**Hand-over after the visit to the river and forest survey service**

They photograph river banks and storm damage from places without a runway, and lose half their days driving to one. They want an electric unmanned aircraft that rises and lands vertically but flies on a wing in between. We expect to sell 50 a year, at a middle price.

What they need:

- Two hours in the air with a 1.2 kg camera.
- The camera body is 74 x 100 mm and 100 mm deep. It looks straight down, and is held by four M4 screws, put in from below through its top flange on 60 x 84 mm, the 84 across the body's 74 mm side. Rotor vibration must not blur the pictures.
- Span up to 2.8 m, because they start from forest tracks. No more than 14 kg with the camera.
- Taken apart, nothing longer than 1.6 m, to fit their vans.
- Two people make it ready in 15 minutes without tools. The battery is changed without tools too.
- Left and right parts must not fit on the wrong side.
- Vertical take-off and landing in side wind up to 8 m/s.
- Touchdown at 0.5 m/s, day after day, on grass or gravel. A hard one at 1.0 m/s may call for an inspection, but must not break the aircraft.
- Strength for 3.8 g in flight.
- From -10 to +40 °C, standing in the sun, and in light rain.
- Their ground station uses 915 MHz for command and 2.4 GHz for pictures. It expects two aerials on board for each.

The maker is a small aircraft workshop with benches for bonding, laminating and wiring. It has, or buys in, machining, sheet work, laser and water-jet cutting, routing, sheet forming, casting, moulding, several kinds of printing, circuit boards and coating. Motors, electronics and standard tube come from the trade.

---

## What the forest track asks for

I budget 9.8 kg ready to fly and 11.0 kg with the camera. Printed and formed pieces tend to come out heavy, so I work all loads at 12.6 kg, or 124 N.

- **Hover:** 31 N per rotor.
- **Flight at 3.8 g:** 470 N of lift.
- **Hard landing:** 3 g through the legs, which puts about 140 N on each of two legs and 105 N on a third, side drift included.

## Layout

| Question | Chosen | Rejected, and why |
|---|---|---|
| Lift and cruise | Four fixed rotors and a pusher | Tilting front rotors save the 0.28 kg pusher drive, but a jammed tilt joint loses the aircraft |
| Rotor size | 445 mm | 350 mm needs 27% more hover power: 2.4 kW instead of 1.9 |
| Legs | Under the booms, 790 mm apart, with the ventral fin as third leg | Under the fuselage the track would be at most its width, about 195 mm |
| Tail | Two panels in a V, at 33° | Tailplane and upright fin make three panels to build and plug on instead of two |
| Skins | Formed sheet over printed cores | Laminate is lighter, but means six lay-ups per aircraft, 300 a year, by hand |

The span is 2,500 mm, with chords from 240 to 150 mm and 0.49 m² of wing. At a lift coefficient of 1.25 it stalls at 18 m/s, so I cruise at about 78 km/h. Stretching it to 2.8 m lowers the stall by less than 1 m/s.

The rotors' middle lies 105 mm behind the wing root's leading edge. The 3.7 kg battery sits forward to balance the aircraft there. The camera hangs about 65 mm behind that point, and shifts the balance by 1.2 x 65 / 12.6 = 6 mm.

## Thrust, torque and yaw

A 445 mm rotor at 31 N needs 280 W ideally, or about 465 W at 60% efficiency. Four take 1.86 kW, 43 A from the 43.2 V pack.

| Axis | Needed | Available |
|---|---|---|
| Lift rotor | 31 N; about 0.66 N m | 52 N; 0.9 N m rated, 1.2 peak |
| Pusher | At most 270 W at 5,700 rpm, the least at which a 9 in pitch keeps up with 78 km/h: 0.45 N m | 0.6 N m rated, 1.0 peak |
| Aileron | 0.20 N m (full air pressure at 30 m/s on the whole surface) | 0.5 N m rated |
| Ruddervator | 0.16 N m, same rule | 0.5 N m rated |

Total thrust is 208 N, 1.7 times the loaded weight.

Rotor torque alone yaws weakly, so all four rotors lean 4° outward. Each newton shifted between the diagonals then adds 0.417 m x sin 4° = 0.029 N m to the 0.021 N m of torque. I estimate 1.6 N m from an 8 m/s side wind. That takes 8 N of shift on each rotor, and 21 N is in hand.

## Legs that twist the wing

The leg touches the ground 245 mm ahead of the wing joiner: 140 N x 0.245 m = 34 N m of twist in each wing. An 8 mm incidence pin, 95 mm behind the joiner, takes it as 360 N. The root rib is therefore solid between the two, round the wing's plug, and the fairing opposite has a rib and a post.

The belly skid has 16 mm of air with the legs unloaded. I estimate that legs and wing roots give 7 mm per g. With the rotors still carrying the weight, a 0.5 m/s touchdown then uses 13 mm. At 1.0 m/s there are 6.3 J to absorb. The legs take 3.9 J over 21 mm, and foam blocks between skid and battery tray take about 5 J over the last 5 mm. Their 1 kN comes on top of the legs' 3 g and stops the fuselage at about 11 g. Battery tray, straps and frames have still to be worked out for that.

## Wings that come off by hand

Each wing slides 255 mm onto a 25 x 22 mm carbon joiner. At 3.8 g a panel lifts 201 N, 580 mm out from the bearers in the fuselage: 117 N m, or 190 MPa in the joiner alone. Outboard of the joiner a 16 x 14 mm carbon spar carries 146 N at 387 mm, or 340 MPa without help from the skins.

Eight thumb screws hold wings, booms and tails. Connectors mate as the parts go home; the sockets float in rubber, so pins and tubes carry the load. The bosses on each boom are 13 and 15 mm across, in opposite order left and right, so a boom fits only its own wing.

## Skins that grow in the sun

The wing skins are fixed at the boom's hardpoint and slide over the root rib. At 60 °C the 249 mm between them grow by 0.85 mm, so the skins stop 1.15 mm short of the fairing. The spar is bonded only in root rib and hardpoint; everything else slides on it.

## A still picture

The camera plate hangs on four gel mounts of 4 N/mm. With 1.2 kg it swings at 18 Hz, and the rotors turn at 95 Hz, so about 4% of their shake passes. There are 112 mm between plate and window for the 100 mm camera.

## Pieces and processes

At 50 a year, tooling has to be cheap.

| Pieces | Material | Process, and what it asks |
|---|---|---|
| Fuselage shells, wing skins | ASA, 1.2 and 1.0 mm | Vacuum forming: split at the widest line, no undercuts |
| Cores, control surfaces, tails, fairings, tail cone, hatches, pods, legs | PA12 | Powder printing: openings to let powder out |
| Frames, trays, two outer ribs per wing | Plywood, 3 mm | Laser: flat, with tabs and slots |
| Booms | Aluminium 6061-T6 tube, 30 x 28 mm | Sawn, drilled in a jig |
| Motor mounts, firewall | Aluminium 6061-T6 | Turned; mounts also milled |
| Thumb screws | Aluminium 7075-T6 | Turned, knurled |
| Leg brackets | Aluminium 5052-H32, 1.5 mm | Laser, folded |
| Gaskets, crush blocks | EPDM, foam | Laser |

Bought: motors, propellers, controllers, servos, carbon tube, battery, radios, autopilot and connectors.

## Power and leads

Current runs from the pack through a pull-out link, which cuts every drive, to a fused board: 60 A for each wing, 30 A for the pusher, 7 A for the regulator. Leads to the lift motors run inside wing and boom. Four aerials stand on the back, two for each band.

## Assembly and service

Frames, trays and seam strips are slotted together and bonded into the lower shell, then the tail cone and upper shell go on. Each wing's ribs and cores are threaded on its spar before the skins close. The power board, autopilot, radios and regulator go in through the belly and rear hatches once the shells are closed, and come out the same way. The battery has its own front hatch with a wing screw.

## Check against the brief

| Target | Verdict |
|---|---|
| Two hours with 1.2 kg | To be tested. 270 W in all, some 25 W of it for electronics, for 2 h plus 3 min of hover takes 633 of 778 Wh. At 60% drive efficiency it implies about 18 times more lift than drag, which is ambitious with four stopped rotors. Above about 300 W it fails, with a tenth of the pack in reserve. A drag sum for the whole aircraft must come first, and the pack's capacity at -10 °C; if they don't fit, the pack must grow |
| Camera fit | Met in height and screw holes, not in width: only 0.15 mm lies between its 100 mm and the screw heads of the gel mounts, which can shift by 0.2 mm. Those screws must be countersunk into the plate, or the mounts moved outward |
| Sharp pictures | To be tested |
| Span 2.8 m | Met, 2.50 m |
| 14 kg | To be weighed; 11.0 kg budgeted, loads worked at 12.6 kg |
| Longest part 1.6 m | Met, 1.40 m (fuselage with pusher) |
| No tools, battery included | Met, as long as camera and propellers stay fitted; both are held by screws that need a key |
| 15 minutes | To be tested |
| No left-right mix-up | Missed at the lift propellers, met elsewhere. Wings and booms are keyed: on a wing turned over, with the pin in its slot, the locking tang is 2 mm off its own, where at most 0.3 mm is free. A tail panel has a symmetrical section and would fit the other side upside down, so its pin stands 70 mm behind the tube to port and 65 mm to starboard. Those 5 mm are well over the 0.7 mm that the slots give each way: a panel turned over stops 9 mm short, where neither its plug nor its thumb screw can engage. With one thread for all, the 915 MHz aerials to port and the 2.4 GHz ones to starboard could be swapped, so the 2.4 GHz aerials and jacks have a left-hand thread. The lift propellers of both hands still have their two screws 12 mm apart, so a new one can go on the wrong motor, where it pushes down. The clockwise ones and their motors must get holes 14 mm apart: each hole is then 1 mm off on the wrong motor, and no screw goes in. The model still has 12 mm for all; until that is changed, propellers and pods need marking, and a check of each rotor's hand before the first flight after a propeller is replaced |
| 8 m/s side wind | To be tested |
| Landings at 0.5 and 1.0 m/s | Missed on gravel, as told below; otherwise to be tested |
| 3.8 g | To be tested under load |
| -10 to +40 °C, light rain | To be tested, also after standing in the sun; motors drain but have no seals, and rain reaches the lift controllers in their pods, so these must be coated |
| Two aerials per band | Met |
| Middle price | Not costed; parts and hours must be priced before release |

Two hazards remain close to the ground. The belly is low: parked, the legs settle about 7 mm of the 16, and an everyday touchdown uses 13, so a stone standing 3 mm proud can reach the skid. Gravel stands higher than that, so legs and fin must grow longer; by how much depends on the buyer's coarsest gravel, which I have still to ask. The landing tests must include it. With the skid out of reach, a hard landing bends the legs by 26.7 mm, at 7 mm per g, so legs, fin and wing roots must then bear 3.8 g instead of 3. The model still has the short legs and fin, worked at 3 g. The pusher's disc clears the ground by only 14 mm, so it must not run there, and its blades are parked level before landing. The autopilot therefore locks the pusher from power-up, and again once its blades are parked for a landing, until the rangefinder shows that the aircraft has climbed clear on its lift rotors; a lost reading doesn't stop it in cruise.

design.py (build123d, millimetres) builds the pieces and their assembly, and ends with product, the parts list, where each made piece names the folder of its shop programs. Its other words: bodies: what moves as one, the first standing still; joins: how the copies of a body hold; joints: a tree, each at 0 in the pose drawn; loops: pins that close a linkage; cables: drawn only; order: each copy with the way it comes from, and how far; show: about six seconds of the product at work; yearly: how many are made in a year; spec: the ratings, loads, sizes and flows of such a product; drives: what moves each axis; tools: tool points with their payload; balances: it walks, flies, swims or balances. Part 1 of 5:

FILE: design.py
import functools
import math

from build123d import *


# The aircraft's axes: x to port, y aft, z up, from the wing root's leading edge in the plane of the chord.
NOSE_DOWN, CHORD_HEIGHT = 2.7, 140.5  # standing on its legs and ventral fin
CHINE_RISE, CHINE_Z = 3, -22  # the plane in which the two fuselage shells meet
STANCE = Pos(0, 0, CHORD_HEIGHT) * Rot(NOSE_DOWN, 0, 0)
CHINE = Pos(0, 0, CHINE_Z) * Rot(CHINE_RISE, 0, 0)
HULL = STANCE * CHINE

SHELL, SKIN, WALL, EDGE = 1.2, 1.0, 1.0, 0.8  # fuselage shells, wing skins, sintered shells, half a trailing edge
BOND, PLAY, SEAM = 0.15, 0.3, 0.7  # a bond line; round what slides in a sintered hole; the gap round a hatch or control surface
FIT = 2 * BOND  # across a bonded seat
SLOT_PLAY, SLOT_FLOAT = 0.2, 0.7  # a wing's or tail's pin stands in a slot: play across it, and the error in pitch that it takes each way
RIM, STAND_OFF = 0.09, 0.45  # half the bond line between two formed halves; room for the scatter of their free faces
PLY, TAB_W = 3, 30
M3_CLEAR, M4_CLEAR, M5_CLEAR = 3.4, 4.5, 5.5
LEAD_IN = 0.6  # the chamfer on what is pushed home

# Fuselage, from the chine's plane: y, half width, height of the back and its half width, depth of the belly and its half width
HULL_ROWS = [(-420, 3, 2, 2, 3, 2), (-417, 11, 6, 8, 13, 8), (-408, 21, 13, 14, 26, 16), (-390, 34, 21, 22, 39, 26), (-365, 46, 32, 27, 49, 33),
             (-330, 60, 48, 33, 58, 40), (-280, 74, 72, 39, 68, 47), (-225, 83, 89, 43, 76, 53), (-135, 92, 96, 44, 87, 58), (-58, 96, 96, 43, 94, 61),
             (0, 97, 93, 42, 96, 62), (115, 98, 87, 40, 98, 62), (230, 95, 81, 38, 93, 57), (288, 90, 76, 37, 88, 53), (360, 78, 65, 34, 79, 45),
             (440, 63, 55, 31, 68, 36), (540, 48, 44, 27, 53, 28), (640, 38, 34, 25, 39, 23), (780, 31, 25, 22, 30, 21), (918, 24, 18, 19, 26, 19)]
NOSE_Y, SHELL_END, TAIL_END = HULL_ROWS[0][0], 630, HULL_ROWS[-1][0]
SKIRT, DRAFT = 3, 0.06  # a forming tool runs on so far past the rim, at this slope
# Hatches in plan, port half: x, y, corner radius
FRONT_HATCH = [(51.5, -341, 10), (70.5, -279, 440), (80, -190, 760), (79, -57, 8), (44, -12, 20)]
REAR_HATCH = [(38, 266, 20), (65, 298, 8), (41, 498, 12)]
BELLY_HATCH = [(62, 12, 20), (82, 37, 8), (80, 219, 8), (58, 244, 20)]
LEDGE_IN, LEDGE_OUT, LEDGE_T, LEDGE_LUG, LEDGE_SKIRT = 4.5, 5.5, 1.4, 13, 28  # hatch frames
SEAL_T, SEAL_ROOM = 2, 1.4  # foam under the two upper hatches, and the room that it is squeezed into
LATCH_Y, LATCH_FLOOR, TONGUE_W, TONGUE_L = -322, 1.5, 24, 22
REAR_SCREWS, BELLY_SCREWS = [(53, 303), (33, 484)], [(50, 23), (50, 233)]  # x, y on the port side
HATCH_RIB, HATCH_RIB_Y = (1.6, 4), (-285, -220, -160, -100, -42)  # width and depth of the ribs across and along the front hatch, which press its flanks on the seal
VENT_L, VENT_W, VENTS = 36, 6, [(-16, -262), (0, -262), (16, -262), (-11, 565), (0, 565), (11, 565)]  # cooling air in and out
WINDOW_D, RANGE_Y = 26, 344  # the rangefinder looks down through the belly
PANE_D, PANE_T, PANE_LEDGE, PANE_SUNK = 70, 2, 3, 0.6  # the payload looks down through a glass in the belly hatch
SKID_W, SKID_T, SKID_Y = 40, 2, (-238, 4)  # a shoe under the battery, for stones and hard landings
CRUSH_Y, KEEL_ARCH = (-156, -5), (100, -68)  # foam over the skid takes 1 kN for 5, under an arch of that width and height in the battery's frame

# Frames, trays and equipment
FRAME_Y = dict(nose=-352, battery=-160, front=-1, main=116.4, rear=252, tail=515)
SEAM_LAP, LONGERON_W, LONGERON_T = 12, 7, 1.2  # a strip laps both shells all along their seam, and has a flange inward
LINER_Y, LONGERON_JOINT = -416, 304  # where that strip begins in the nose, and where two of its lengths meet
BATTERY_DECK, AVIONICS_DECK, REAR_DECK = -36, -13, -21  # the trays' upper faces
BATTERY, CELLS, BATTERY_Y = (131, 175, 74), (6, 8), -90.5  # upright 21700 cells; here the aircraft balances between its rotors, at 27% of the mean chord, and at 30% with the payload
BATTERY_TRAY_W, AVIONICS_TRAY_W, REAR_TRAY_W = BATTERY[0], 124, (128, 68)
BATTERY_ROOM, STOP_X, STOP_TRAVEL = 3, 22, (-4, 1)  # room on each side of the pack; its stop is set against it in slots
LOOP, LOOP_T = (80, 20, 20), 1.2  # the pack's lifting loop: span, width, room for the fingers
STRAP_W, STRAP_T, STRAP_Y = 20, 1.2, (-135, -50)
LINK_Z = 56  # the power link, in the front frame
AUTOPILOT, AUTOPILOT_Y, AUTOPILOT_FEET, AUTOPILOT_FLANGE = (54, 54, 18), 308, (66, 44), 3  # under the rear hatch
# Gel mounts: diameter, height, waist. The rotors turn at 95 Hz in hover. The autopilot swings at 30 Hz; a payload of 1.2 kg at 18 Hz, and one of 0.5 kg at 27 Hz
AUTOPILOT_GEL, PAYLOAD_GEL, GEL_CAP, GEL_THREAD, GEL_STUD = (10, 16, 4), (12, 14, 8), 4.5, 4, 7
BEARER_X, BEARER_TAB = AVIONICS_TRAY_W / 2 + BOND + PLY / 2, (-12, 6)  # two bearers hang the front, main and rear frame on the wing's sleeve and pins
BEARER_TOP = dict(front=14, spar=42, shelf=35)
SHELF_DECK, LANE_HOLE = BEARER_TOP["shelf"] + PLY, (70, -26, 18)  # the payload hangs from a shelf on the bearers; leads pass outside them, and through the rear frame at x, z
BOARD, BOARD_Y, BOARD_HOLES, STANDOFF_H = (84, 76, 1.6), 72, (74, 66), 8  # it hangs under the avionics tray, and faces the belly hatch
# Pads of the distribution board: x, y of the plus pad and of the minus pad
PADS = dict(battery=((-8, -29), (8, -29)), port=((-33, -16), (-33, -25.5)), starboard=((33, -16), (33, -25.5)), pusher=((21, 30), (27, 24)), regulator=((-14, 31), (-20, 31)))
SENSE_PLUG = (-33, 21)
PAYLOAD_PLATE, PAYLOAD_Y, PAYLOAD_FEET, PAYLOAD_HOLES = (116, 96, 2), 170, (106, 72), (60, 84)  # room for a camera of 100 x 74, 100 long, with 12 to spare over the glass
PAYLOAD_Z, CLINCH = BEARER_TOP["shelf"] - PAYLOAD_GEL[1] - PAYLOAD_PLATE[2], (5.4, 0.9, 7.9, 2)  # the plate's underside; shank and body of the M4 nuts in it
RADIO, RADIO_X, RADIO_Y, RADIO_LUG = (16, 70, 42), 35, 379, 10  # on edge, beside the regulator
BLOWER, BLOWER_EYE, BLOWER_COVER = (25, 5), (20, 11), 0.8  # let into the video radio's outer flank: diameter and depth of its room, its intake and hub, and the cover
AIR_WAYS, AIR_WAY, AIR_WAY_PITCH = 10, 1.6, 2.5  # between the fins under that cover, from the blower to both ends
REGULATOR, REGULATOR_Y = (44, 50, 14), 379
CRUISE_ESC, CRUISE_ESC_Y = (32, 58, 14), 455
RANGEFINDER = (42, 18, 20)
BOX_INSET, BOX_FLOOR, NUT_PLATE = 6, 3, (20, 10, 4)  # from a unit's end to its screw hole, and the metal under the screw's head
PAYLOAD_SOCKET_AT = (30, -30)  # x and z, in the rear frame
# Keyed sockets on the avionics, with their plugs: width, thickness, and how far they stand out
GH_3, GH_4, GH_6 = (7, 5.5, 3), (8.25, 5.5, 3), (10.75, 5.5, 3)  # JST GH, 1 A, for signals
CLIK_2, CLIK_3, MICRO_FIT_10, XT30 = (8, 7, 6), (10, 7, 6), (19.2, 8.8, 9), (10.2, 5.2, 9)  # Molex CLIK-Mate 2.0, 3 A; Molex Micro-Fit 3.0, 5 A; XT30, 15 A
MMCX, MMCX_X = (4.5, 4.5, 6), 3.5  # 50 ohm, to 6 GHz: one for each of a radio's antennas, so far from its middle
# Where they stand on each unit's top: x, y from its middle, and kind
PILOT_PORTS = dict(switch=(-15, -20, GH_3), gnss=(0, -20, GH_6), monitor=(15, -20, GH_4), rangefinder=(-16, -8, GH_4), pusher=(0, -8, GH_3), payload=(16, -8, GH_4),
                   video=(-19, 5, GH_6), starboard_tail=(-6.5, 5, CLIK_3), port_tail=(6.5, 5, CLIK_3), command=(19, 5, GH_6),
                   feed_a=(-14, 19, CLIK_2), servos=(0, 19, XT30), feed_b=(14, 19, CLIK_2))
REGULATOR_PORTS = dict(feed_a=(-14, -8, CLIK_2), servos=(0, -8, XT30), feed_b=(14, -8, CLIK_2), video=(-14, 6, CLIK_2), command=(14, 6, CLIK_2))
RADIO_PORTS = dict(data=(0, -18, GH_6), port_coax=(MMCX_X, -6, MMCX), starboard_coax=(-MMCX_X, -6, MMCX), supply=(0, 6, CLIK_2), pictures=(0, 18, GH_4))
ESC_PORTS = dict(signal=(0, -10, GH_3), index=(0, 10, GH_3))
WING_PORT_Z, REGULATOR_IN_X, REGULATOR_OUT_X = 10, 12, -2  # a Micro-Fit in each flank of the autopilot; supply and payload's output in the regulator's rear end

# Fittings on the back, which is level there
DECK_Z, GASKET = 71, 1
FITTING_Z = DECK_Z + 0.8 * GASKET
ANTENNA_BASE, ANTENNA_BASE_Y = (42, 84, 18), 33
ANTENNA_Y, ANTENNA_X, ANTENNA_SEAT, ANTENNA_LEAN, ANTENNA_L = (4, 41), 11, 15, 22, 106
ANTENNA_SCREW_Y, ANTENNA_WALL, ANTENNA_FLOOR = (22.5, 65), 2, 4
SMA_THREAD, SMA_HOLE, SMA_REACH, SMA_NUT = 6.35, 6.5, 8, 1.8  # SMA bulkhead jack, 1/4-36 UNS; left-hand for 2.4 GHz, so that the bands can't be swapped
SWITCH_PLATE, SWITCH_Y, SWITCH_SCREW_X, SWITCH_D = (56, 34, 2), 132, 18, 12
MAST_FOOT, MAST_Y, MAST_SCREWS = (36, 44, 3), 227, (26, 28)
MAST_HINGE, MAST_HINGE_D, MAST_HINGE_W = (7.5, 11), 10, 14  # y and z of the bolt in its knuckle; the mast doesn't fold about it
MAST_ROWS = [(2, 0, 19, 17), (16, 2, 16, 11), (45, 11, 15, 10), (72, 19, 16, 10), (93, 26, 27, 17)]  # z, lean aft, length, width
DOUBLER_W, DOUBLER_L, DOUBLER_T = 92, 54, 2.4  # inside the back, under the mast
GNSS_D, GNSS_H, GNSS_SETBACK, MAST_TOP = 60, 11, 22, 95

# Wing
ROOT_X, TIP_X = 145, 1225
ROOT_CHORD, TIP_CHORD, TIP_SETBACK = 240, 150, 127
ROOT_GAP = 1  # the skins are fixed at the hardpoint, and slide over the root rib as they grow: 0.85 at 60 C
WING_THICK, WING_CAMBER = 0.15, 0.022  # of the chord
CAP_ROWS = [(0, 0, 1), (12, 2, 0.94), (21, 11, 0.68), (25, 30, 0.3)]  # tip cap: outward, setback of its nose, share of the thickness
LIGHT, LIGHT_Y = (8, 38, 5), 228
CAP_SPIGOT, CAP_HOLLOW, CAP_SCREW = 12, 9, (1219, 170)  # inboard and outboard of its seam; x and y of its screw, from below
BLISTER_ROWS = [(2, 6.5, 6), (11, 5.5, 8.5), (19, 3.5, 8.5), (24, 2, 5)]  # the ridge that shields the light from ahead: outward, height of its middle, radius
BLISTER_Y = 199
FILLET_FOOT = (-60, 319, 52, 28, -13, -3)  # where the root fairing meets the fuselage: nose, tail, above, below, height at the nose and at the tail
# Inside the wing
JOINER_D, JOINER_BORE, JOINER_L, JOINER_Y, JOINER_Z = 25, 22, 800, 100, 4.5
SLEEVE_D, SLEEVE_BORE, SOCKET_END = 27, 25.1, 400.5  # the socket is wound at 45 degrees, and takes over half of the legs' twist from the boom to the root
SPAR_D, SPAR_BORE, SPAR_Y, SPAR_Z, SPAR_SWEEP, SPAR_L = 16, 14, 124, 3.8, 2.3, 975
SPAR_PLAY = 2 * PLAY  # the tubes are bonded in root rib and hardpoint only; cores and other ribs slide on them, so that the skins grow and shrink freely
PIN_D, PIN_L, PIN_Y, PIN_Z = 8, 96, 195, 2.2  # the incidence pin is bonded in the fuselage
TANG_W, TANG_T, TANG_HEAD, TANG_Z, TANG_REACH = 14, 4, 20, 2, 26
LOCK_X, LOCK_Y, LOCK_SEAT = 127, 74, 16
ROOT_RIB_W, HARDPOINT_W, WEB = 16, 28, 2.4
FAIRING_RIB_X, FAIRING_RIB_T = 122, 1.6  # inside the root fairing, from the sleeve to the pin
RIB_X = dict(C=703, E=975)
FORMER_X = dict(inner=270, middle=550, outer=815, tip=1097)
CORE_WALL, CORE_CAP, CORE_HOOP, CORE_NOSE, CORE_PITCH, CORE_RIM = 0.8, 2.4, 6, 10, 27, 4.5  # webs, the lands bonded along and across, the nose's lap, holes and what they leave
INNER_WEBS = (62, 83, 114.6, 143, 181, 210)  # y
OUTER_WEBS = {-72: 550, -41: 975, -10: 975, 21: 815, 52: 703}  # from the spar aft, and the x at which each ends
TIP_WEBS = {-10: TIP_X, 21: TIP_X}
CONDUIT_D, CONDUIT_SETBACK, CONDUIT_Z = 8, 15, 5.5
WING_PLUG_Y, WING_PLUG_Z, WIRE_PORT_D = 159, 3.5, 20
# Keyed connectors: width, height, length of the socket and of the plug's body
WING_PLUG, BOOM_PLUG, TAIL_PLUG, LINK_PLUG = (30, 11, 14, 14), (22, 11, 12, 7.5), (10, 5, 9, 9), (34, 16, 22, 22)
SERVO_PLUG, PHASE_PLUG, PAYLOAD_PLUG = (10, 5, 9, 9), (12, 5.5, 10, 8), (20, 8, 10, 10)
PLUG_NOSE, PLUG_GAP = 5, 0.5  # the halves that mate unseen stay so far apart, and the socket floats in a rubber boot, so that pins and bosses carry the load
BOOT_T, BOOT_L, FLOAT = 1.5, 6, 0.6
PROBE_X, PROBE_Z, PROBE_D, PROBE_Y, PROBE_PEG = 665, -38, 8, (32, 104), (114, -6, 9)
AIR_SENSOR, AIR_SENSOR_Y, AIR_SENSOR_Z, HOSE_D = (22, 9, 13), 42, 4, 2.4  # screwed into the port root rib; it draws out on the loops of its hoses and lead
SENSOR_FLANGE, SENSOR_SUNK, SENSOR_SCREWS, SENSOR_BARBS, SENSOR_SOCKET, BARB_L = (36, 9, 1.5), 2.2, 29, (-3.25, -0.75), 6, 3

# Control surfaces, from their hinge lines
AILERON_X, AILERON_Y, AILERON_Z, AILERON_SWEEP, AILERON_L = 900, 221.5, 2, 3.1, 374
AILERON_LUGS, RUDDER_LUGS = (-160, -30, 160), (150,)
RUDDER_Y, RUDDER_X = 812, (22, 252)
HINGE_PIN_D, LUG_W, LUG_R = 3, 6, 3.5
AILERON_PIN_X, AILERON_PIN_L, PIN_GUIDE = -195.3, 527, (5.4, 3.6)  # it lies dry between rib C and the tip cap, with room for the wing to shrink in frost, and is drawn out through a tube in the tip core
RUDDER_PIN_L = 256  # it stops short of its hole's floor, for the same reason
BUSH_D, BUSH_BORE, BUSH_L = 4.5, 3.03, 3  # wrapped bushes, bonded in line on a waxed mandrel
AILERON_THROW, RUDDER_THROW = 20, 25
SERVO, SERVO_AXIS, SERVO_LUGS = (32, 30, 10), 7, [(-35.5, 15), (3.5, 18)]  # case along and across its shaft; axis from its front
SERVO_BAY, SERVO_LEAD_Z = 27, 2  # an open bay beside the case holds its lead and plug
AILERON_SERVO, RUDDER_SERVO = (0, -43, -4.5), (68, -67, -2)  # the output's place
ARM_L, ARM_FACE, BALL_X, BALL_D, HORN_T = 15, 4, 8, 4.8, 2
PUSHROD_L, EYE_L = dict(aileron=30, rudder=55), 13

# Tails: a panel's own x runs outward from its root
TAIL_RISE, TAIL_ROOT = 33, (33, 36)
TAIL_SPAN, TAIL_LE, TAIL_TE, TAIL_THICK = 304, (648, 763), (850, 878), 0.09
TAIL_TUBE_D, TAIL_TUBE_BORE, TAIL_TUBE_Y, TAIL_TUBE_X = 10, 8, 715, (-35, 104)
TAIL_TUBE_SOLID, TAIL_TUBE_PLAY, TAIL_BORE_L, TAIL_PIN_HOLE = 12, 0.06, 37, 4.05  # its root is solid, and turned to slide in the cone's reamed bore, also in frost
TAIL_PIN_D, TAIL_PIN_L, TAIL_PIN_OUT, TAIL_PLUG_Y = 4, 30, 9, 745  # the pin is bonded in the cone's reamed hole
TAIL_PIN_Y = dict(port=785, starboard=780)  # a panel that is turned over stops on the other side's pin
TAIL_LOCK_X, TAIL_LOCK_SEAT, TAIL_RIBS = -7, 12, (112, 180, 245)
SPIGOT_L = 16
FIN_ROWS = [(4, 642, 856, 17), (-175, 801, 884, 9)]  # ventral fin: z, leading edge, trailing edge, thickness
FIN_TONGUE, FIN_TONGUE_Y = (6, 70, 22), 775
FIN_WALL, FIN_WEBS, FIN_WEB_GAP = 1.2, (0.17, 0.35, 0.53, 0.71), 10  # it is the third leg: webs at these shares of the chord, which stop short of the foot to let the powder out

# Booms and legs; the belly's skid stays clear in a usual landing, and ends their travel in a hard one
BOOM_X, BOOM_Z, BOOM_D, BOOM_BORE = 395, -30, 30, 28
FRONT_Y, REAR_Y = -312, 522
CANT = 4  # all four rotors lean outward, which doubles their yaw moment
SADDLE_D, SADDLE_Y, PYLON_W, PYLON_Y = 33.4, (10, 230), 26, (28, 232)
BOOM_SCREWS, BOOM_GRIP = [(76, 14), (210, 3)], 4.5  # y and height of the saddle's bosses
BOSS_D = dict(port=(13, 15), starboard=(15, 13))  # front and rear; they key each boom to its own wing
BOSS_ROOF, BOSS_NUT = 3, (8, 4.7)  # each screw draws a captive M5 nut up against its boss's roof
BOOM_PLUG_Y, BOOM_PLUG_Z, BOOM_PORT_D = 170, -7, 16
CARRIER, CARRIER_TOP, SPOUT_WALL = (17, 27, 3), -10.5, 1.2  # it holds the boom's plug, and its spout lines the hole in the boom
STAY_D, STAY_T, STAY_HOLE, STAY_Z, STAY_Y = 28.6, 8, 7, 7.3, (-100, 40, 305)  # foam discs keep the leads off the boom's wall and the leg's spacer
LEG_Y, LEG_RAKE, LEG_W, LEG_T = 55, 21.5, 35, 1.5  # the width is between the bracket's cheeks
LEG_DROP, LEG_EYE, LEG_STOP, LEG_SEAM = 23, 9, (-38, -9), -88  # the bracket's floor, eye, second bolt and end, from the pivot; that bolt passes under the boom
LEG_TENON, LEG_WALL, LEG_HOLLOW, LEG_PIN = 41, 2.2, (-205, -96), (-81, -9)  # inside the leg, and the bolt through its tenon
LEG_VENT, LEG_DRAIN = (5, -16.8), 4  # a bore along the tenon, with its height, and a hole at the hollow's lowest end let powder and rain out
SPACER_D, SPACER_HOLE, KEEL_R = 6, 6.3, 6  # each bolt clamps the cheeks on a spacer
# Leg, from the pivot: y along it, width, top, bottom, squareness (2 is an ellipse)
LEG_ROWS = [(-270, 5, 9, 6, 2), (-266, 14, 9.6, 1.5, 2), (-256, 24, 10, -7, 2), (-242, 31, 10, -17, 2.2), (-224, 35, 9.5, -LEG_DROP, 2.5), (-150, 38, 7, -LEG_DROP, 3.5),
            (LEG_SEAM - BOND, 38, 4, -LEG_DROP, 6)]
# Pod, from the motor's axis toward the wing: y, half width, top, bottom
POD_ROWS = [(-84, 2, 5, 1), (-82, 8, 9, -4), (-75, 15, 12, -9), (-60, 23, 16, -15), (-35, 30, 19, -19), (0, 34, 20, -21), (35, 30, 19, -21), (70, 22, 18, -19),
            (100, 18, 17, -17), (123, 16.3, 16.3, -16.3)]
MOUNT_D, MOUNT_TOP, MOUNT_T, MOUNT_BORE, MOUNT_EYE = BOOM_BORE - FIT, 1, 5, 21, 10  # motor mount
MOUNT_NOSE, MOUNT_STEP, MOUNT_TROUGH, MOUNT_COLLAR, BOOM_END, MOUNT_PIN, MOUNT_END = -16, 22, 40, 77, 80, 98, 110
ESC_SCREWS, ESC_Y, ESC_TOP, ESC_PLUG_Z = (8.5, 33), (38, 74), 10, 5.5
PHASE_Y, PHASE_Z, PHASE_X = -23, -9.5, 19.5  # the motor's plug lies across the pod's nose, under the well, and its leads beside the mount
CLIP_T, CLIP_BARB = 1.2, 0.45  # its socket snaps into the pod, and is taken out before the pod is slid off
WELL_D = 6.4  # round the head of an M3 screw

# Motors: bell diameter, height to the propeller's seat, stator diameter and stack, shaft, its length past the seat
LIFT_MOTOR, PUSH_MOTOR = (56, 26, 50, 12, 4, 4), (42, 34, 35, 18, 6, 21)
MOTOR_PCD, MOTOR_BASE, PROP_SCREWS = 25, 4, 12  # four M3 in the base; two M3 for a lift propeller
MOTOR_BEARINGS = [(16, 5), (14, 4)]  # lower and upper, on an 8 shaft
FIREWALL_D, FIREWALL_BORE, FIREWALL_FLANGE, FIREWALL_L, FIREWALL_T, THRUST_Z = 38, 31, 42, 11, 3, -4
FIREWALL_SCREW, FIREWALL_PORT = 6, (9, 10.9)  # its screws' distance from the flange; size and radius of two holes under the base's notches, for the phases and for the index sensor's lead and air
LEAD_BUSH = (8.95, 7.6, 6)  # it keeps the pusher's leads off the firewall's edges
MOTOR_NOTCH = 8.5  # radius of the two notches in a motor's base
# The pusher's blades are parked level before a landing, 190 over the ground: a Hall switch finds a magnet in the bell's rim, and two pins clock the propeller on the bell
INDEX_SENSOR, INDEX_RADIUS, DRIVE_PIN, DRIVE_PINS = (5, 3, 4), 18.5, (3, 4), 15
# Propeller blade: share of the radius, chord, pitch angle, thickness
BLADE_ROWS = [(0.035, 17, 0, 4.2), (0.1, 23, 9, 3.8), (0.2, 37, 19, 3.2), (0.32, 44, 18, 2.8), (0.5, 39, 14, 2.4), (0.7, 30, 11, 2), (0.88, 21, 9, 1.5), (0.97, 14, 8, 1.2), (1, 7, 8, 0.8)]
BLADE_BACK = [(0, 0.5), (0.07, 0.5), (0.25, 0.85)]  # share of the radius, and of the thickness that lies on the suction side, which cambers it
ROTOR_D, PUSHER_D, ROTOR_HUB, PUSHER_HUB = 445, 394, (22, 5), (22, 10)
ROTOR_ANGLES, PUSHER_ANGLE = (86, 85, 91, 88), 36

# Thumb screws: thread, length under the shoulder, stem diameter and height, head diameter and height, pitch, length of thread
WING_LOCK, BOOM_SCREW, TAIL_LOCK = (4, 15, 7, 24, 15, 5, 0.7, 9), (5, 13.5, 8, 8, 12, 6, 0.8, 8), (3, 14, 5, 10, 9, 5, 0.5, 8)
WAVE_T, WAVE_D = 0.5, {3: 7, 4: 9, 5: 10}  # a DIN 137 wave washer keeps each one tight


# ---------------------------------------------------------------- places

def across(place, flip="x"):
    """The place on the starboard side, for a piece that is symmetric along its own flip axis, or mirrored along it."""
    plane = Plane(place)
    origin, x, z = (Vector(-v.X, v.Y, v.Z) for v in (plane.origin, plane.x_dir, plane.z_dir))
    return Location(Plane(origin, -x if flip == "x" else x, -z if flip == "z" else z))


def both(place, flip="x"):
    return [place, across(place, flip)]


def facing(at, z, x=None):
    return Location(Plane(origin=at, x_dir=x, z_dir=z))


def corners(wide, long, y=0.0):
    return [(sx * wide / 2, y + sy * long / 2) for sy in (-1, 1) for sx in (1, -1)]


AILERON = Pos(AILERON_X, AILERON_Y, AILERON_Z) * Rot(0, 0, AILERON_SWEEP)
SPAR = Pos(ROOT_X, SPAR_Y, SPAR_Z) * Rot(0, 0, SPAR_SWEEP) * Rot(0, 90, 0)
TAIL = Pos(TAIL_ROOT[0], 0, TAIL_ROOT[1]) * Rot(0, -TAIL_RISE, 0)
RUDDER = Pos(0, RUDDER_Y, 0)
LEG = Pos(BOOM_X, LEG_Y, BOOM_Z) * Rot(LEG_RAKE, 0, 0)
THRUST = Pos(0, TAIL_END, THRUST_Z) * Rot(-90, 0, 0)
ROTOR_AXES = [STANCE * Pos(side * BOOM_X, y, BOOM_Z) * Rot(0, side * CANT, 0) for y in (FRONT_Y, REAR_Y) for side in (1, -1)]
PODS = [axis * Rot(0, 0, turn) for axis, turn in zip(ROTOR_AXES, (0, 0, 180, 180))]
MOTOR_HOLES = [(MOTOR_PCD / 2 * math.cos(math.radians(a)), MOTOR_PCD / 2 * math.sin(math.radians(a))) for a in (45, 135, 225, 315)]
ANTENNAS = [Pos(side * ANTENNA_X, y, FITTING_Z + ANTENNA_SEAT) * Rot(0, side * ANTENNA_LEAN, 0) for y in ANTENNA_Y for side in (1, -1)]
FIREWALL_SCREWS = [Pos(0, 0, -FIREWALL_SCREW) * Rot(0, 0, a) * Rot(0, 90, 0) for a in (0, 180, 270)]
DECK_HOLES = ([(0, y, M3_CLEAR) for y in ANTENNA_SCREW_Y] + [(0, y, 16) for y in ANTENNA_Y] + [(x, SWITCH_Y, M3_CLEAR) for x in (SWITCH_SCREW_X, -SWITCH_SCREW_X)]
              + [(0, SWITCH_Y, 20), (0, MAST_Y, 7)] + [(x, y, M3_CLEAR) for x, y in corners(*MAST_SCREWS, MAST_Y)])
LOW, HIGH = (Align.CENTER, Align.CENTER, Align.MIN), (Align.CENTER, Align.CENTER, Align.MAX)


def block(x0, x1, y0, y1, z0, z1):
    return Solid.make_box(abs(x1 - x0), abs(y1 - y0), abs(z1 - z0), Plane((min(x0, x1), min(y0, y1), min(z0, z1))))


def rod(d, start, end):
    way = Vector(end) - Vector(start)
    return Solid.make_cylinder(d / 2, way.length, Plane(start, z_dir=way))


def funnel(d, mouth, inward, deep=LEAD_IN):
    """The lead-in at the mouth of a hole, run on outward."""
    return Solid.make_cone(d / 2 + 2 * deep, d / 2 - deep, 3 * deep, Plane(Vector(mouth) - Vector(inward) * deep, z_dir=inward))


def pin_slot(d, y, z, x0, x1):
    """Along x. It fixes the incidence only, and leaves the pitch between tube and pin free."""
    with BuildSketch(Plane.YZ.offset(x0)) as slot:
        with Locations((y, z)):
            SlotOverall(d + 2 * SLOT_FLOAT, d + SLOT_PLAY)
    return Solid.extrude(slot.sketch.face(), (x1 - x0, 0, 0))


def in_hull(y, z):
    """A point in the aircraft's axes, as y and z from the chine's plane."""
    at = (CHINE.inverse() * Pos(0, y, z)).position
    return at.Y, at.Z


def spar_y(x):
    return SPAR_Y + (x - ROOT_X) * math.tan(math.radians(SPAR_SWEEP))


# ---------------------------------------------------------------- outer forms

def row_at(rows, at):
    """The row at that place, on curves that pass through the given rows and never overshoot them."""
    k = max([0] + [i for i in range(len(rows) - 1) if rows[i][0] <= at])
    rate = lambda i, c: (rows[i + 1][c] - rows[i][c]) / (rows[i + 1][0] - rows[i][0])

    def slope(i, c):
        p, q = rate(max(i - 1, 0), c), rate(min(i, len(rows) - 2), c)
        return 2 * p * q / (p + q) if p * q > 0 else 0

    h = rows[k + 1][0] - rows[k][0]
    t = (at - rows[k][0]) / h
    return [(1 + 2 * t) * (1 - t) ** 2 * rows[k][c] + t * (1 - t) ** 2 * h * slope(k, c) + t * t * (3 - 2 * t) * rows[k + 1][c] + t * t * (t - 1) * h * slope(k + 1, c)
            for c in range(1, len(rows[0]))]


def hull_half(y, side, inset=0.0):
    """Points (x, z) on the port half of the back (side 1) or belly (side -1), from the chine to the centre line, inset under the surface."""
    here, ahead = ((row[0], *(row[1:3] if side > 0 else row[3:])) for row in (row_at(HULL_ROWS, y), row_at(HULL_ROWS, y + 0.5)))
    wide, high, flat = (size - inset * share * math.hypot(1, (later - size) / 0.5) for size, later, share in zip(here, ahead, (1.08, 1, 0.6)))
    flat = min(flat, 0.85 * wide)
    lean = lambda share: (wide + (flat - wide) * share, high * (0.1 + 0.88 * share))
    net = [(wide, -0.1 * high), (wide, 0), lean(0), lean(0.3), lean(0.72), lean(1), (0.62 * flat, high), (0, high), (-0.62 * flat, high)]
    return [((a[0] + 4 * b[0] + c[0]) / 6, side * (a[1] + 4 * b[1] + c[1]) / 6) for a, b, c in zip(net, net[1:], net[2:])]


def hull_curve(y, side, inset=0.0, skirt=0.0, rim=0.0):
    """The back or belly across the fuselage at y, from the port chine to the starboard one, with a skirt past the chine's plane."""
    half = hull_half(y, side, inset)
    half[0], rise = (half[0][0], side * rim), half[1][1]
    if skirt:
        deep = max(skirt, abs(rise))
        half = [(half[0][0] + DRAFT * deep, -side * deep), (half[0][0], rise / 20)] + half[1:]
    points = [Vector(x, y, z) for x, z in half] + [Vector(-x, y, z) for x, z in half[-2::-1]]
    out, rise = (half[1][0] - half[0][0]) * bool(skirt), half[1][1] - half[0][1]
    return Edge.make_spline(points, [Vector(out, 0, rise), Vector(out, 0, -rise)], parameters=list(range(len(points))), scale=False)


def stations(y0, y1):
    """Places for the fuselage's sections, closer together toward the nose."""
    places = [y0]
    while places[-1] < y1 or len(places) < 4:
        places.append(places[-1] + min(1 + 0.2 * (places[-1] - NOSE_Y), 20))
    return [y0 + (y - y0) * (y1 - y0) / (places[-1] - y0) for y in places]


@functools.cache
def hull_side(side, y0, y1, inset=0.0, skirt=0.0):
    """What lies under the back or over the belly, as far as the chine's plane."""
    curves = [hull_curve(y, side, inset, skirt) for y in stations(y0, y1)]
    return Solid.make_loft([Wire([c, Edge.make_line(c @ 1, c @ 0)]) for c in curves])


def hull_shell(side):
    """One half of the fuselage as a shell: its outer and inner face, closed at the nose, the rim and the rear end."""
    faces, rims, ends = [], [], []
    for inset in (0, SHELL):
        face = Shell.make_loft([Wire([hull_curve(y, side, inset, rim=RIM)]) for y in stations(NOSE_Y + inset, SHELL_END)]).face()
        nose, *sides, end = face.edges().sort_by(Axis.Y)
        across_nose = Edge.make_line(nose @ 0, nose @ 1)
        faces += [face, Face(Wire([nose, across_nose]))]
        rims += [across_nose, *sides]
        ends.append(end)
    tips = [sorted((end @ 0, end @ 1), key=lambda p: p.X) for end in ends]
    joints = [Edge.make_line(a, b) for a, b in zip(*tips)]
    return Solid(Shell([*faces, Face(Wire(rims + joints)), Face(Wire(ends + joints))])).fix()


@functools.cache
def hull_body(y0, y1, inset=0.0):
    """The whole fuselage between two places."""
    rings = []
    for y in stations(y0, y1):
        half = hull_half(y, 1, inset)[::-1] + hull_half(y, -1, inset)[1:]
        points = [Vector(x, y, z) for x, z in half] + [Vector(-x, y, z) for x, z in half[-2::-1]]
        way = Vector(half[1][0], 0, 0)
        rings.append(Wire([Edge.make_spline(points, [way, way], parameters=list(range(len(points))), scale=False)]))
    return Solid.make_loft(rings)


def hull_spot(x, y, side):
    """The place on the back or belly over (x, y), with z square to the surface."""
    def point(x, y):
        curve, low, high = hull_curve(y, side), 0.0, 0.5
        for _ in range(24):
            low, high = ((low + high) / 2, high) if (curve @ ((low + high) / 2)).X > x else (low, (low + high) / 2)
        return curve @ low

    at = point(x, y)
    sideways = point(x + 0.5, y) - at if x else Vector(1, 0, 0)
    return facing(at, sideways.cross(point(x, y + 0.5) - at) * side, sideways)


def hull_x(y, z):
    """Half the fuselage's width at a point that is given in the aircraft's axes."""
    at = (CHINE.inverse() * Pos(0, y, z)).position
    return row_at([(abs(z), x) for x, z in hull_half(at.Y, 1 if at.Z > 0 else -1)[:-1]], abs(at.Z))[0]


def thickness(share):
    """Half the thickness of a NACA four-digit section of thickness 1, at that share of its chord."""
    return 5 * (0.2969 * share ** 0.5 - 0.126 * share - 0.3516 * share ** 2 + 0.2843 * share ** 3 - 0.1036 * share ** 4)


def foil_half(le, te, high, edge, inset=0.0, least=0.3):
    """Points (y, z) on one face of a section, from its nose to its trailing edge, which is twice edge thick. Inset under the surface, it ends where least is left."""
    spot = lambda s: Vector(le + (te - le) * s, 2 * abs(high) * thickness(s) + edge * s)
    end = max(s / 400 for s in range(200, 401) if spot(s / 400).Y >= inset + least) if inset > 0 else 1
    start, out = max(inset - SKIN, 0) / (te - le), []
    for k in range(15):
        s = k and start + (end - start) * (k / 14) ** 2
        along = (spot(s + 1e-4) - spot(s)).normalized() if k else Vector(0, 1)
        p = spot(s) + Vector(along.Y, -along.X) * inset
        out.append((p.X, math.copysign(max(p.Y, 0.08 * min(k, 1)), high)))
    return out


def foil_points(le, te, above, below, edge, inset=0.0):
    return foil_half(le, te, above, edge, inset)[::-1] + foil_half(le, te, -below, edge, inset)[1:]


def ring(points):
    """A section's outline: one curve round its nose, and its trailing edge."""
    return Wire([Edge.make_spline(points, parameters=list(range(len(points)))), Edge.make_line(points[-1], points[0])])


def foil(x, le, te, above, below, edge=SKIN, inset=0.0):
    return ring([Vector(x, y, z) for y, z in foil_points(le, te, above, below, edge, inset)])


def wing_at(x):
    """Leading edge, trailing edge, and thickness above and below the chord."""
    share = (x - ROOT_X) / (TIP_X - ROOT_X)
    le, chord = TIP_SETBACK * share, ROOT_CHORD + (TIP_CHORD - ROOT_CHORD) * share
    return le, le + chord, chord * (WING_THICK / 2 + WING_CAMBER), chord * (WING_THICK / 2 - WING_CAMBER)


def wing_z(x, y, side):
    """Height of the wing's upper (side 1) or lower face."""
    le, te, above, below = wing_at(x)
    share = (y - le) / (te - le)
    return side * (2 * (above if side > 0 else below) * thickness(share) + SKIN * share)


@functools.cache
def wing_body(x0, x1, inset=0.0):
    return Solid.make_loft([foil(x, *wing_at(x), inset=inset) for x in (x0, x1)], ruled=True)


def skin_face(x, side, inset):
    """The outer or inner face of a wing skin across x, from the nose aft."""
    le, te, above, below = wing_at(x)
    points = [Vector(x, y, z) for y, z in foil_half(le, te, above if side > 0 else -below, SKIN, inset, least=0.1)]
    nose, tail = Vector(0, 0, points[1].Z), points[-1] - points[-2]
    return Edge.make_spline(points, [nose, tail], parameters=list(range(len(points))), scale=False)


def fairing_body(inset=0.0):
    """The wing's root section, carried inboard and flared until it runs into the fuselage, steeply enough to leave no feather edge."""
    le, te, above, below, nose_z, tail_z = FILLET_FOOT
    root = foil_points(*wing_at(ROOT_X), SKIN, inset)
    foot = [(y, z + nose_z + (tail_z - nose_z) * (y - le) / (te - le)) for y, z in foil_points(le, te, above, below, 3, inset)]
    guides = [(Vector(ROOT_X - BOND - inset * WEB, *p), Vector(hull_x(*p) + 9 - inset, *p), Vector(hull_x(*q) - 7 - inset, *q)) for p, q in zip(root, foot)]
    rings = [ring([a * (1 - t) ** 2 + b * 2 * t * (1 - t) + c * t * t for a, b, c in guides]) for t in (0, 0.17, 0.35, 0.55, 0.77, 1)]
    buried = ring([Vector(20 - inset, *q) for q in foot])
    return Solid(Shell([*Shell.make_loft(rings).faces(), *Shell.make_loft([rings[-1], buried], ruled=True).faces(), Face(rings[0]), Face(buried)])).fix()


def tail_at(x):
    """Leading edge, trailing edge, and thickness to each side of a tail panel."""
    le, te = (a + (b - a) * x / TAIL_SPAN for a, b in (TAIL_LE, TAIL_TE))
    return le, te, (te - le) * TAIL_THICK / 2, (te - le) * TAIL_THICK / 2


def tail_body(x0, x1, inset=0.0):
    return Solid.make_loft([foil(x, *tail_at(x), inset=inset) for x in (x0, x1)], ruled=True)


def fin_body(z0, z1, inset=0.0):
    rows = [(z, *row_at(FIN_ROWS[::-1], z)) for z in (z0, z1)]
    return Rot(0, 90, 0) * Solid.make_loft([foil(-z, le, te, thick / 2, thick / 2, inset=inset) for z, le, te, thick in rows], ruled=True)


def pod_body(inset=0.0):
    y0, y1 = POD_ROWS[0][0] + 2 * inset, POD_ROWS[-1][0] + inset
    rings = []
    for y in (y0 + (y1 - y0) * (1 - math.cos(k * math.pi / 28)) / 2 for k in range(29)):
        (wide, top, bottom), ahead = row_at(POD_ROWS, y), row_at(POD_ROWS, y + 0.5)
        wide, high = wide - inset * math.hypot(1, 2 * (ahead[0] - wide)), (top - bottom) / 2 - inset * math.hypot(1, ahead[1] - ahead[2] - top + bottom)
        points = [Vector(wide * math.cos(k * math.pi / 6), y, (top + bottom) / 2 - high * math.sin(k * math.pi / 6)) for k in range(13)]
        way = Vector(0, 0, -high * math.pi / 6)
        rings.append(Wire([Edge.make_spline(points, [way, way], parameters=list(range(13)), scale=False)]))
    return Solid.make_loft(rings)


def blade(radius, hand, steeper):
    """One blade along +x. With hand 1 it turns anticlockwise seen from +z, and pulls toward +z."""
    rows = [(share, *row_at(BLADE_ROWS, share)) for share in (0.035, 0.07, 0.12, 0.18, 0.25, 0.33, 0.43, 0.55, 0.67, 0.78, 0.87, 0.93, 0.97, 1)]
    sides = lambda thick, back: (back * thick, (1 - back) * thick)[::-hand]
    return Solid.make_loft([Rot(90 + hand * (90 + pitch * steeper), 0, 0) * foil(share * radius, -0.45 * chord, 0.55 * chord, *sides(thick, back), 0.25)
                            for share, chord, pitch, thick in rows for back in row_at(BLADE_BACK, min(share, BLADE_BACK[-1][0]))])


# ---------------------------------------------------------------- fuselage

@functools.cache
def hatch_plan(name, grown=0.0):
    half = dict(front=FRONT_HATCH, rear=REAR_HATCH, belly=BELLY_HATCH)[name]
    points = half + [(-x, y, r) for x, y, r in half[::-1]]
    with BuildSketch() as plan:
        Polygon(*[(x, y) for x, y, _ in points], align=None)
        for x, y, r in points:
            fillet(plan.vertices().sort_by_distance((x, y))[0], r)
        if grown:
            offset(amount=grown)
    return plan.face()


def hatch_prism(name, grown=0.0):
    return Pos(0, 0, -120) * Solid.extrude(hatch_plan(name, grown), (0, 0, 240))


def hatch_layer(name, inset, thick):
    """A layer of the fuselage round a hatch."""
    side, box = -1 if name == "belly" else 1, hatch_plan(name).bounding_box()
    y0, y1 = round(box.min.Y) - 10, round(box.max.Y) + 10
    return hull_side(side, y0, y1, inset).cut(hull_side(side, y0 - 2, y1 + 2, inset + thick, SKIRT))


@functools.cache
def hatch_screws(name):
    """Where a hatch's screws bear, with z outward."""
    if name == "front":
        return [hull_spot(0, LATCH_Y, 1)]
    return [place for x, y in (REAR_SCREWS if name == "rear" else BELLY_SCREWS) for place in both(hull_spot(x, y, 1 if name == "rear" else -1))]


def side_ports():
    """Holes in each side of the upper shell, for the spar sleeve, the wing's leads and its pin: y, z and diameter."""
    return [(*in_hull(y, z), d) for y, z, d in ((JOINER_Y, JOINER_Z, SLEEVE_D + 0.5), (WING_PLUG_Y, WING_PLUG_Z, WIRE_PORT_D), (PIN_Y, PIN_Z, PIN_D + 0.5))]


def deck_holes():
    """Holes through the back: places with z outward, and diameters."""
    return [(CHINE.inverse() * Pos(x, y, DECK_Z), d) for x, y, d in DECK_HOLES]


def make_upper_shell():
    with BuildPart() as shell:
        add(hull_shell(1))
        add([hatch_prism("front"), hatch_prism("rear")], mode=Mode.SUBTRACT)
        add([rod(d, (-120, y, z), (120, y, z)) for y, z, d in side_ports()] + [place * rod(d, (0, 0, -6), (0, 0, 3)) for place, d in deck_holes()], mode=Mode.SUBTRACT)
    return shell.part


@functools.cache
def belly_openings():
    with BuildSketch() as plan:
        with Locations(*VENTS):
            SlotOverall(VENT_L, VENT_W, rotation=90)
        with Locations((0, RANGE_Y)):
            Circle(WINDOW_D / 2)
    return plan.sketch


def make_lower_shell():
    with BuildPart() as shell:
        add(hull_shell(-1))
        add(hatch_prism("belly"), mode=Mode.SUBTRACT)
        extrude(belly_openings(), amount=120, dir=(0, 0, -1), mode=Mode.SUBTRACT)
    return shell.part


def tongue_place():
    return hull_spot(0, FRONT_HATCH[-1][1] - LEDGE_IN, 1)


def hatch(name):
    with BuildPart() as lid:
        add(hatch_layer(name, 0, SHELL))
        add(hatch_prism(name, -SEAM), mode=Mode.INTERSECT)
        add([place * rod(M3_CLEAR, (0, 0, -4), (0, 0, 2)) for place in hatch_screws(name)], mode=Mode.SUBTRACT)
    return lid.part


def hatch_ring(name, outer, inner):
    return hatch_prism(name, outer).cut(hatch_prism(name, inner))


# The lengths of the strip behind the shells' seam
SEAM_Y = (FRONT_HATCH[0][1] - LEDGE_OUT - 1, FRONT_HATCH[-1][1] + LEDGE_OUT + 1, LONGERON_JOINT, SHELL_END - SPIGOT_L)


def chine_x(y):
    """The inside of the shells at their port seam, less a bond line."""
    return hull_half(y, 1, SHELL + BOND)[0][0]


def seam_band(y0, y1, grown=0.0):
    return block(-120, 120, y0, y1, -SEAM_LAP - grown, SEAM_LAP + grown)


def seam_flange(y0, y1):
    """It stands inward from the port strip, and lies in the frames' notches."""
    places = [y0 + (y1 - y0) * k / 16 for k in range(17)]
    with BuildPart() as flange:
        with BuildSketch(Plane.XY.offset(BOND)):
            with BuildLine():
                outer, inner = (Spline(*[(chine_x(y) - w, y) for y in places]) for w in (WALL / 2, LONGERON_W))
                Line(outer @ 0, inner @ 0)
                Line(outer @ 1, inner @ 1)
            make_face()
        extrude(amount=LONGERON_T, dir=(0, 0, 1))
    return flange.part


def front_ledge(thick):
    """The front hatch comes so near the shells' seam that its frame and the strips behind that seam are one piece."""
    (y0, y1), inset = SEAM_Y[:2], SHELL + BOND
    with BuildPart() as ledge:
        add(hatch_prism("front", LEDGE_OUT))
        with BuildSketch(Plane.YZ):  # on the steep flanks it ends square, not in a feather edge
            Polygon((y0, -130), (0, -130), (0, LEDGE_SKIRT), (y0, PLY), align=None)
        extrude(amount=120, both=True, mode=Mode.SUBTRACT)
    with BuildPart() as frame:
        add(hull_body(y0 - 4, y1 + 4, inset))
        add(ledge.part.fuse(seam_band(y0, y1)), mode=Mode.INTERSECT)
        add(hull_body(y0 - 6, y1 + 6, inset + WALL).cut(ledge.part), mode=Mode.SUBTRACT)
        add(hull_body(y0 - 6, y1 + 6, inset + thick), mode=Mode.SUBTRACT)
        add([seam_flange(y0 + 1, y1 - 1), seam_flange(y0 + 1, y1 - 1).mirror(Plane.YZ)])
    return frame.part

def hatch_frame(name):
    """The ledge that is bonded inside an opening, with a lug and an insert under each screw. The upper ones have a rebate for their seal."""
    under, sealed = -SHELL - BOND, name != "belly"
    thick = LEDGE_T + sealed * (SEAL_ROOM - BOND)
    with BuildPart() as opening:
        with BuildSketch():
            add(hatch_plan(name, -LEDGE_IN))
            with Locations(*[(place.position.X, place.position.Y) for place in hatch_screws(name)]):
                Circle(LEDGE_LUG, mode=Mode.SUBTRACT)
            if name == "front":
                with Locations((0, LATCH_Y + 4)):
                    Trapezoid(64, 20, 45, align=(Align.CENTER, Align.MAX), mode=Mode.SUBTRACT)
        extrude(amount=120, both=True)
    with BuildPart() as frame:
        if name == "front":
            add(front_ledge(thick))
        else:
            add(hatch_layer(name, SHELL + BOND, thick))
            add(hatch_prism(name, LEDGE_OUT), mode=Mode.INTERSECT)
            add(seam_band(NOSE_Y, TAIL_END, BOND), mode=Mode.SUBTRACT)  # clear of the longerons
        add(opening.part.solid(), mode=Mode.SUBTRACT)
        if sealed:
            add(hatch_layer(name, SHELL / 2, SHELL / 2 + SEAL_ROOM) & hatch_ring(name, -PLAY, -LEDGE_IN - 2 * PLAY), mode=Mode.SUBTRACT)
        with Locations(*[place * Pos(0, 0, under - LEDGE_T / 2) for place in hatch_screws(name)]):
            Cylinder(4.2, 6.5, align=HIGH)
        with Locations(*hatch_screws(name)):
            Cylinder(2, 7.4, align=HIGH, mode=Mode.SUBTRACT)
    return frame.part


def hatch_seal(name):
    """Foam strip, stuck in the frame's rebate; as thick as it is before the hatch is shut."""
    with BuildPart() as seal:
        add(hatch_layer(name, SHELL + SEAL_ROOM - SEAL_T, SEAL_T))
        add(hatch_ring(name, -SEAM - 0.1, 0.2 - LEDGE_IN), mode=Mode.INTERSECT)
    return seal.part


def make_latch_wing():
    """Finger and thumb turn the front hatch's screw by it; the screw's head is bonded in its hexagon."""
    with BuildPart() as wing:
        Cylinder(4.6, LATCH_FLOOR + 2, align=LOW)
        with BuildSketch(Plane.YZ):
            Polygon((-9, 0.8), (9, 0.8), (9, 4), (7, 4.5), (-8, 3), align=None)
        extrude(amount=1.5, both=True)
        with BuildSketch(Plane.XY.offset(LATCH_FLOOR)):
            RegularPolygon((5.5 + FIT) / 2, 6, major_radius=False)
        extrude(amount=4, mode=Mode.SUBTRACT)
        Hole(M3_CLEAR / 2)
    return wing.part


def make_front_hatch():
    """A tongue at its rear edge hooks under the frame; arches and two edge ribs carry the screw's pull to its flanks."""
    under, (wide, deep) = -SHELL - SEAL_ROOM - LEDGE_T - 0.1, HATCH_RIB
    first, last, edge = HATCH_RIB_Y[0], HATCH_RIB_Y[-1], -LEDGE_IN - 1
    with BuildPart() as ribs:
        with BuildSketch():
            add(hatch_plan("front", edge - wide))
            with Locations(*[(0, y) for y in HATCH_RIB_Y]):
                Rectangle(200, wide, mode=Mode.SUBTRACT)
        cells = extrude(amount=120, mode=Mode.PRIVATE)
        add(hatch_layer("front", SHELL / 2, SHELL / 2 + deep))
        add(hatch_prism("front", edge) & block(-100, 100, first - wide / 2, last + wide / 2, 1, 120), mode=Mode.INTERSECT)
        add(cells, mode=Mode.SUBTRACT)
    with BuildPart() as lid:
        add([hatch("front"), ribs.part])
        with BuildSketch(Plane(tongue_place() * Location(Plane.YZ))):
            Polygon((-TONGUE_L, -SHELL / 2), (-8, under - 2), (5, under - 2), (5, under - 0.8), (3, under), (-1.5, under), (-1.5, -SHELL / 2), align=None)
        extrude(amount=TONGUE_W / 2, both=True)
    return lid.part


def make_rear_hatch():
    return hatch("rear")


def pane_place():
    """The outer face of the payload's glass, with z outward."""
    return hull_spot(0, PAYLOAD_Y, -1) * Pos(0, 0, -PANE_SUNK)


def make_belly_hatch():
    """The glass is bonded from outside against a ledge."""
    seat = -PANE_T - BOND
    ring_of = lambda d, z0, z1: pane_place() * rod(d, (0, 0, z0), (0, 0, z1))
    with BuildPart() as lid:
        add([hatch("belly"), ring_of(PANE_D + 5, -0.4, seat - 1.5)])
        add([ring_of(PANE_D + FIT, 5, seat), ring_of(PANE_D - 2 * PANE_LEDGE, 0, seat - 5)], mode=Mode.SUBTRACT)
    return lid.part


def make_belly_skid():
    y0, y1 = SKID_Y
    with BuildPart() as skid:
        add(hull_side(-1, y0 - 4, y1 + 4, -BOND - SKID_T))
        add(hull_side(-1, y0 - 6, y1 + 6, -BOND, SKIRT), mode=Mode.SUBTRACT)
        with BuildSketch():
            with Locations((0, (y0 + y1) / 2)):
                SlotOverall(y1 - y0, SKID_W, rotation=90)
        extrude(amount=-120, mode=Mode.INTERSECT)
    return skid.part


def make_crush_block():
    """In its own x, y: the fuselage's y and z. Two fill the keel between the skid and the battery's tray; the straps pass over them."""
    (y0, y1), top = CRUSH_Y, BATTERY_DECK - PLY
    with BuildPart() as foam:
        with BuildSketch():
            with BuildLine():
                keel = ThreePointArc(*[(y, hull_half(y, -1, SHELL + FIT)[-1][1]) for y in (y0, (y0 + y1) / 2, y1)])
                Polyline(keel @ 1, (y1, top), (y0, top), keel @ 0)
            make_face()
            with Locations(*[(y, top) for y in STRAP_Y]):
                Rectangle(STRAP_W + 2, 2 * (STRAP_T + PLAY), mode=Mode.SUBTRACT)
        extrude(amount=SKID_W / 2, dir=(0, 0, 1))
    return foam.part


def make_front_hatch_frame():
    return hatch_frame("front")


def make_rear_hatch_frame():
    return hatch_frame("rear")


def make_belly_hatch_frame():
    return hatch_frame("belly")


def frame(name, windows, slots=(), holes=(), gap=BOND):
    """A frame in its own x, y. windows: x, y, width, height, corner radius; slots: the upper faces of the trays that are tabbed in; holes: x, y, diameter."""
    y = FRAME_Y[name]
    narrow = y + math.copysign(PLY / 2, y)
    flange = chine_x(narrow) - LONGERON_W - PLAY
    strip = min(row_at([(abs(z), x) for x, z in hull_half(narrow, side, SHELL + BOND + WALL)[:-1]], SEAM_LAP)[0] for side in (1, -1)) - PLAY
    with BuildPart() as plate:
        with BuildSketch():
            add(Rot(-90, 0, 0) * Pos(0, -narrow, 0) * Face(Wire([hull_curve(narrow, side, SHELL + gap) for side in (1, -1)])))
            with GridLocations(2 * strip + 40, 0, 2, 1):
                Rectangle(40, 2 * SEAM_LAP + FIT, mode=Mode.SUBTRACT)
            with Locations(*[(side * (flange + 20), BOND + LONGERON_T / 2) for side in (1, -1)]):
                Rectangle(40, LONGERON_T + FIT, mode=Mode.SUBTRACT)
            for x, z, wide, high, r in windows:
                with Locations((x, z)):
                    RectangleRounded(wide, high, r, mode=Mode.SUBTRACT) if r else Rectangle(wide, high, mode=Mode.SUBTRACT)
            for deck in slots:
                with Locations((0, deck - PLY / 2)):
                    Rectangle(TAB_W + FIT, PLY + FIT, mode=Mode.SUBTRACT)
            for x, z, d in holes:
                with Locations((x, z)):
                    Circle(d / 2, mode=Mode.SUBTRACT)
        extrude(amount=PLY, dir=(0, 0, 1))
    return plate.part


def bearer_slots(z0, z1):
    return [(side * BEARER_X, (z0 + z1) / 2, PLY + FIT, z1 - z0 + FIT, 0) for side in (1, -1)]


def make_nose_frame():
    """The shells are steep here: they touch its front corner, and the glue fills the wedge behind it."""
    return frame("nose", [(0, -3, 52, 50, 14)], [BATTERY_DECK], gap=0)


def make_battery_frame():
    wide, crown = KEEL_ARCH
    return frame("battery", [(0, BATTERY_DECK - PLY + 100, BATTERY_TRAY_W + FIT, 200, 0), (0, BATTERY_DECK + 100, BATTERY[0] + 2 * BATTERY_ROOM, 200, 0), (0, 60, 240, 120, 0),
                             (0, crown - 20, wide, 40, 8)])


def make_front_frame():
    wide, high = LINK_PLUG[:2]
    return frame("front", [(0, LINK_Z, wide + FIT, high + FIT, 0), (0, 19, 116, 44, 14), (0, -62, 80, 26, 12), *bearer_slots(*BEARER_TAB)],
                 [BATTERY_DECK, AVIONICS_DECK], [(x, 62, 24) for x in (33, -33)])


def make_main_frame():
    return frame("main", [(0, -2, 100, 14, 6), (0, -86, 240, 120, 0), (0, 59, 76, 30, 14), *bearer_slots(AVIONICS_DECK - PLY, BEARER_TOP["shelf"])], [AVIONICS_DECK, SHELF_DECK])


def make_rear_frame():
    x, z, d = LANE_HOLE
    return frame("rear", [(0, 54, 60, 22, 10), (0, 7, 100, 40, 16), (0, -59, 92, 40, 16), (*PAYLOAD_SOCKET_AT, PAYLOAD_PLUG[0] + FIT, PAYLOAD_PLUG[1] + FIT, 0), *bearer_slots(*BEARER_TAB)],
                 [SHELF_DECK, REAR_DECK], [(x, z, d), (-x, z, d)])


def make_tail_frame():
    return frame("tail", [(0, 7, 52, 50, 9)], [REAR_DECK], [(0, -39, 20)])


def make_spar_bearer():
    """In its own x, y: the fuselage's y and z. It rings the spar sleeve and the pin, is tabbed into the front and rear frame, and passes through the main frame as far as its shoulder."""
    y0, shoulder, y1 = FRAME_Y["front"] + PLY / 2, FRAME_Y["main"] - PLY / 2, FRAME_Y["rear"] - PLY / 2
    foot, (tab0, tab1), spar, pin = AVIONICS_DECK - PLY, BEARER_TAB, in_hull(JOINER_Y, JOINER_Z), in_hull(PIN_Y, PIN_Z)
    with BuildPart() as bearer:
        with BuildSketch():
            Polygon((y0, foot), (y1, foot), (y1, BEARER_TOP["shelf"]), (shoulder, BEARER_TOP["shelf"]), (shoulder, BEARER_TOP["spar"]),
                    (spar[0] - SLEEVE_D, BEARER_TOP["spar"]), (y0, BEARER_TOP["front"]), align=None)
            with Locations(((y0 + y1) / 2, (tab0 + tab1) / 2)):
                Rectangle(y1 - y0 + 2 * PLY, tab1 - tab0)
            for at, d in ((spar, SLEEVE_D), (pin, PIN_D)):
                with Locations(at):
                    Circle((d + FIT) / 2, mode=Mode.SUBTRACT)
            for y, z, long, high in ((48, 4, 56, 20), (154, 10, 48, 24), (226, 10, 30, 24)):
                with Locations((y, z)):
                    SlotOverall(long, high, mode=Mode.SUBTRACT)
        extrude(amount=PLY, dir=(0, 0, 1))
    return bearer.part


def make_nose_liner():
    """The strip behind the shells' seam, round the nose."""
    end, inset = SEAM_Y[0] - BOND, SHELL + BOND
    with BuildPart() as liner:
        add(hull_body(LINER_Y, end + 60, inset))
        add(hull_body(LINER_Y + WALL, end + 62, inset + WALL), mode=Mode.SUBTRACT)
        add(seam_band(NOSE_Y, end), mode=Mode.INTERSECT)
    return liner.part


@functools.cache
def longeron(start, end):
    """A length of the port strip, with its flange. Nylon grows with heat as the shells do."""
    y0, y1, inset = start + BOND, end - BOND, SHELL + BOND
    with BuildPart() as strip:
        add(hull_body(y0 - 4, y1 + 4, inset))
        add(hull_body(y0 - 6, y1 + 6, inset + WALL), mode=Mode.SUBTRACT)
        add(block(0, 120, y0, y1, -SEAM_LAP, SEAM_LAP), mode=Mode.INTERSECT)
        add(seam_flange(y0 + 1, y1 - 1))
        add([rod(d + PLAY, (0, y, z), (120, y, z)) for y, z, d in side_ports()], mode=Mode.SUBTRACT)
    return strip.part


def make_port_longeron():
    return longeron(*SEAM_Y[1:3])


def make_starboard_longeron():
    return mirrored(make_port_longeron())


def make_port_tail_longeron():
    return longeron(*SEAM_Y[2:])


def make_starboard_tail_longeron():
    return mirrored(make_port_tail_longeron())


def tray(first, last, widths, slots, holes=()):
    """A tray between two frames, with a tab into each. widths: its width at places along it; slots: x, y, length, width, angle."""
    y0, y1 = FRAME_Y[first] + PLY / 2, FRAME_Y[last] - PLY / 2
    edge = [(wide / 2, min(max(y, y0), y1)) for y, wide in widths]
    with BuildPart() as plate:
        with BuildSketch():
            Polygon(*edge, *[(-x, y) for x, y in edge[::-1]], align=None)
            with Locations((0, (y0 + y1) / 2)):
                Rectangle(TAB_W, y1 - y0 + 2 * PLY)
            for x, y, long, wide, angle in slots:
                with Locations((x, y)):
                    SlotOverall(long, wide, rotation=angle, mode=Mode.SUBTRACT)
            for at in holes:
                with Locations(at):
                    Circle(M3_CLEAR / 2, mode=Mode.SUBTRACT)
        extrude(amount=PLY)
    return plate.part


def box_holes(size, x, y):
    """The two screw holes of a bought unit, on its longer centre line."""
    reach = max(size[:2]) / 2 - BOX_INSET
    return [(x + way * reach, y) if size[0] > size[1] else (x, y + way * reach) for way in (-1, 1)]


STOP_Y = BATTERY_Y - BATTERY[1] / 2 - 6
STOP_HOLES = [(STOP_X, STOP_Y), (-STOP_X, STOP_Y)]
DAMPER_HOLES, ISOLATOR_HOLES = corners(*AUTOPILOT_FEET, AUTOPILOT_Y), corners(*PAYLOAD_FEET, PAYLOAD_Y)
STANDOFF_HOLES = corners(*BOARD_HOLES, BOARD_Y)
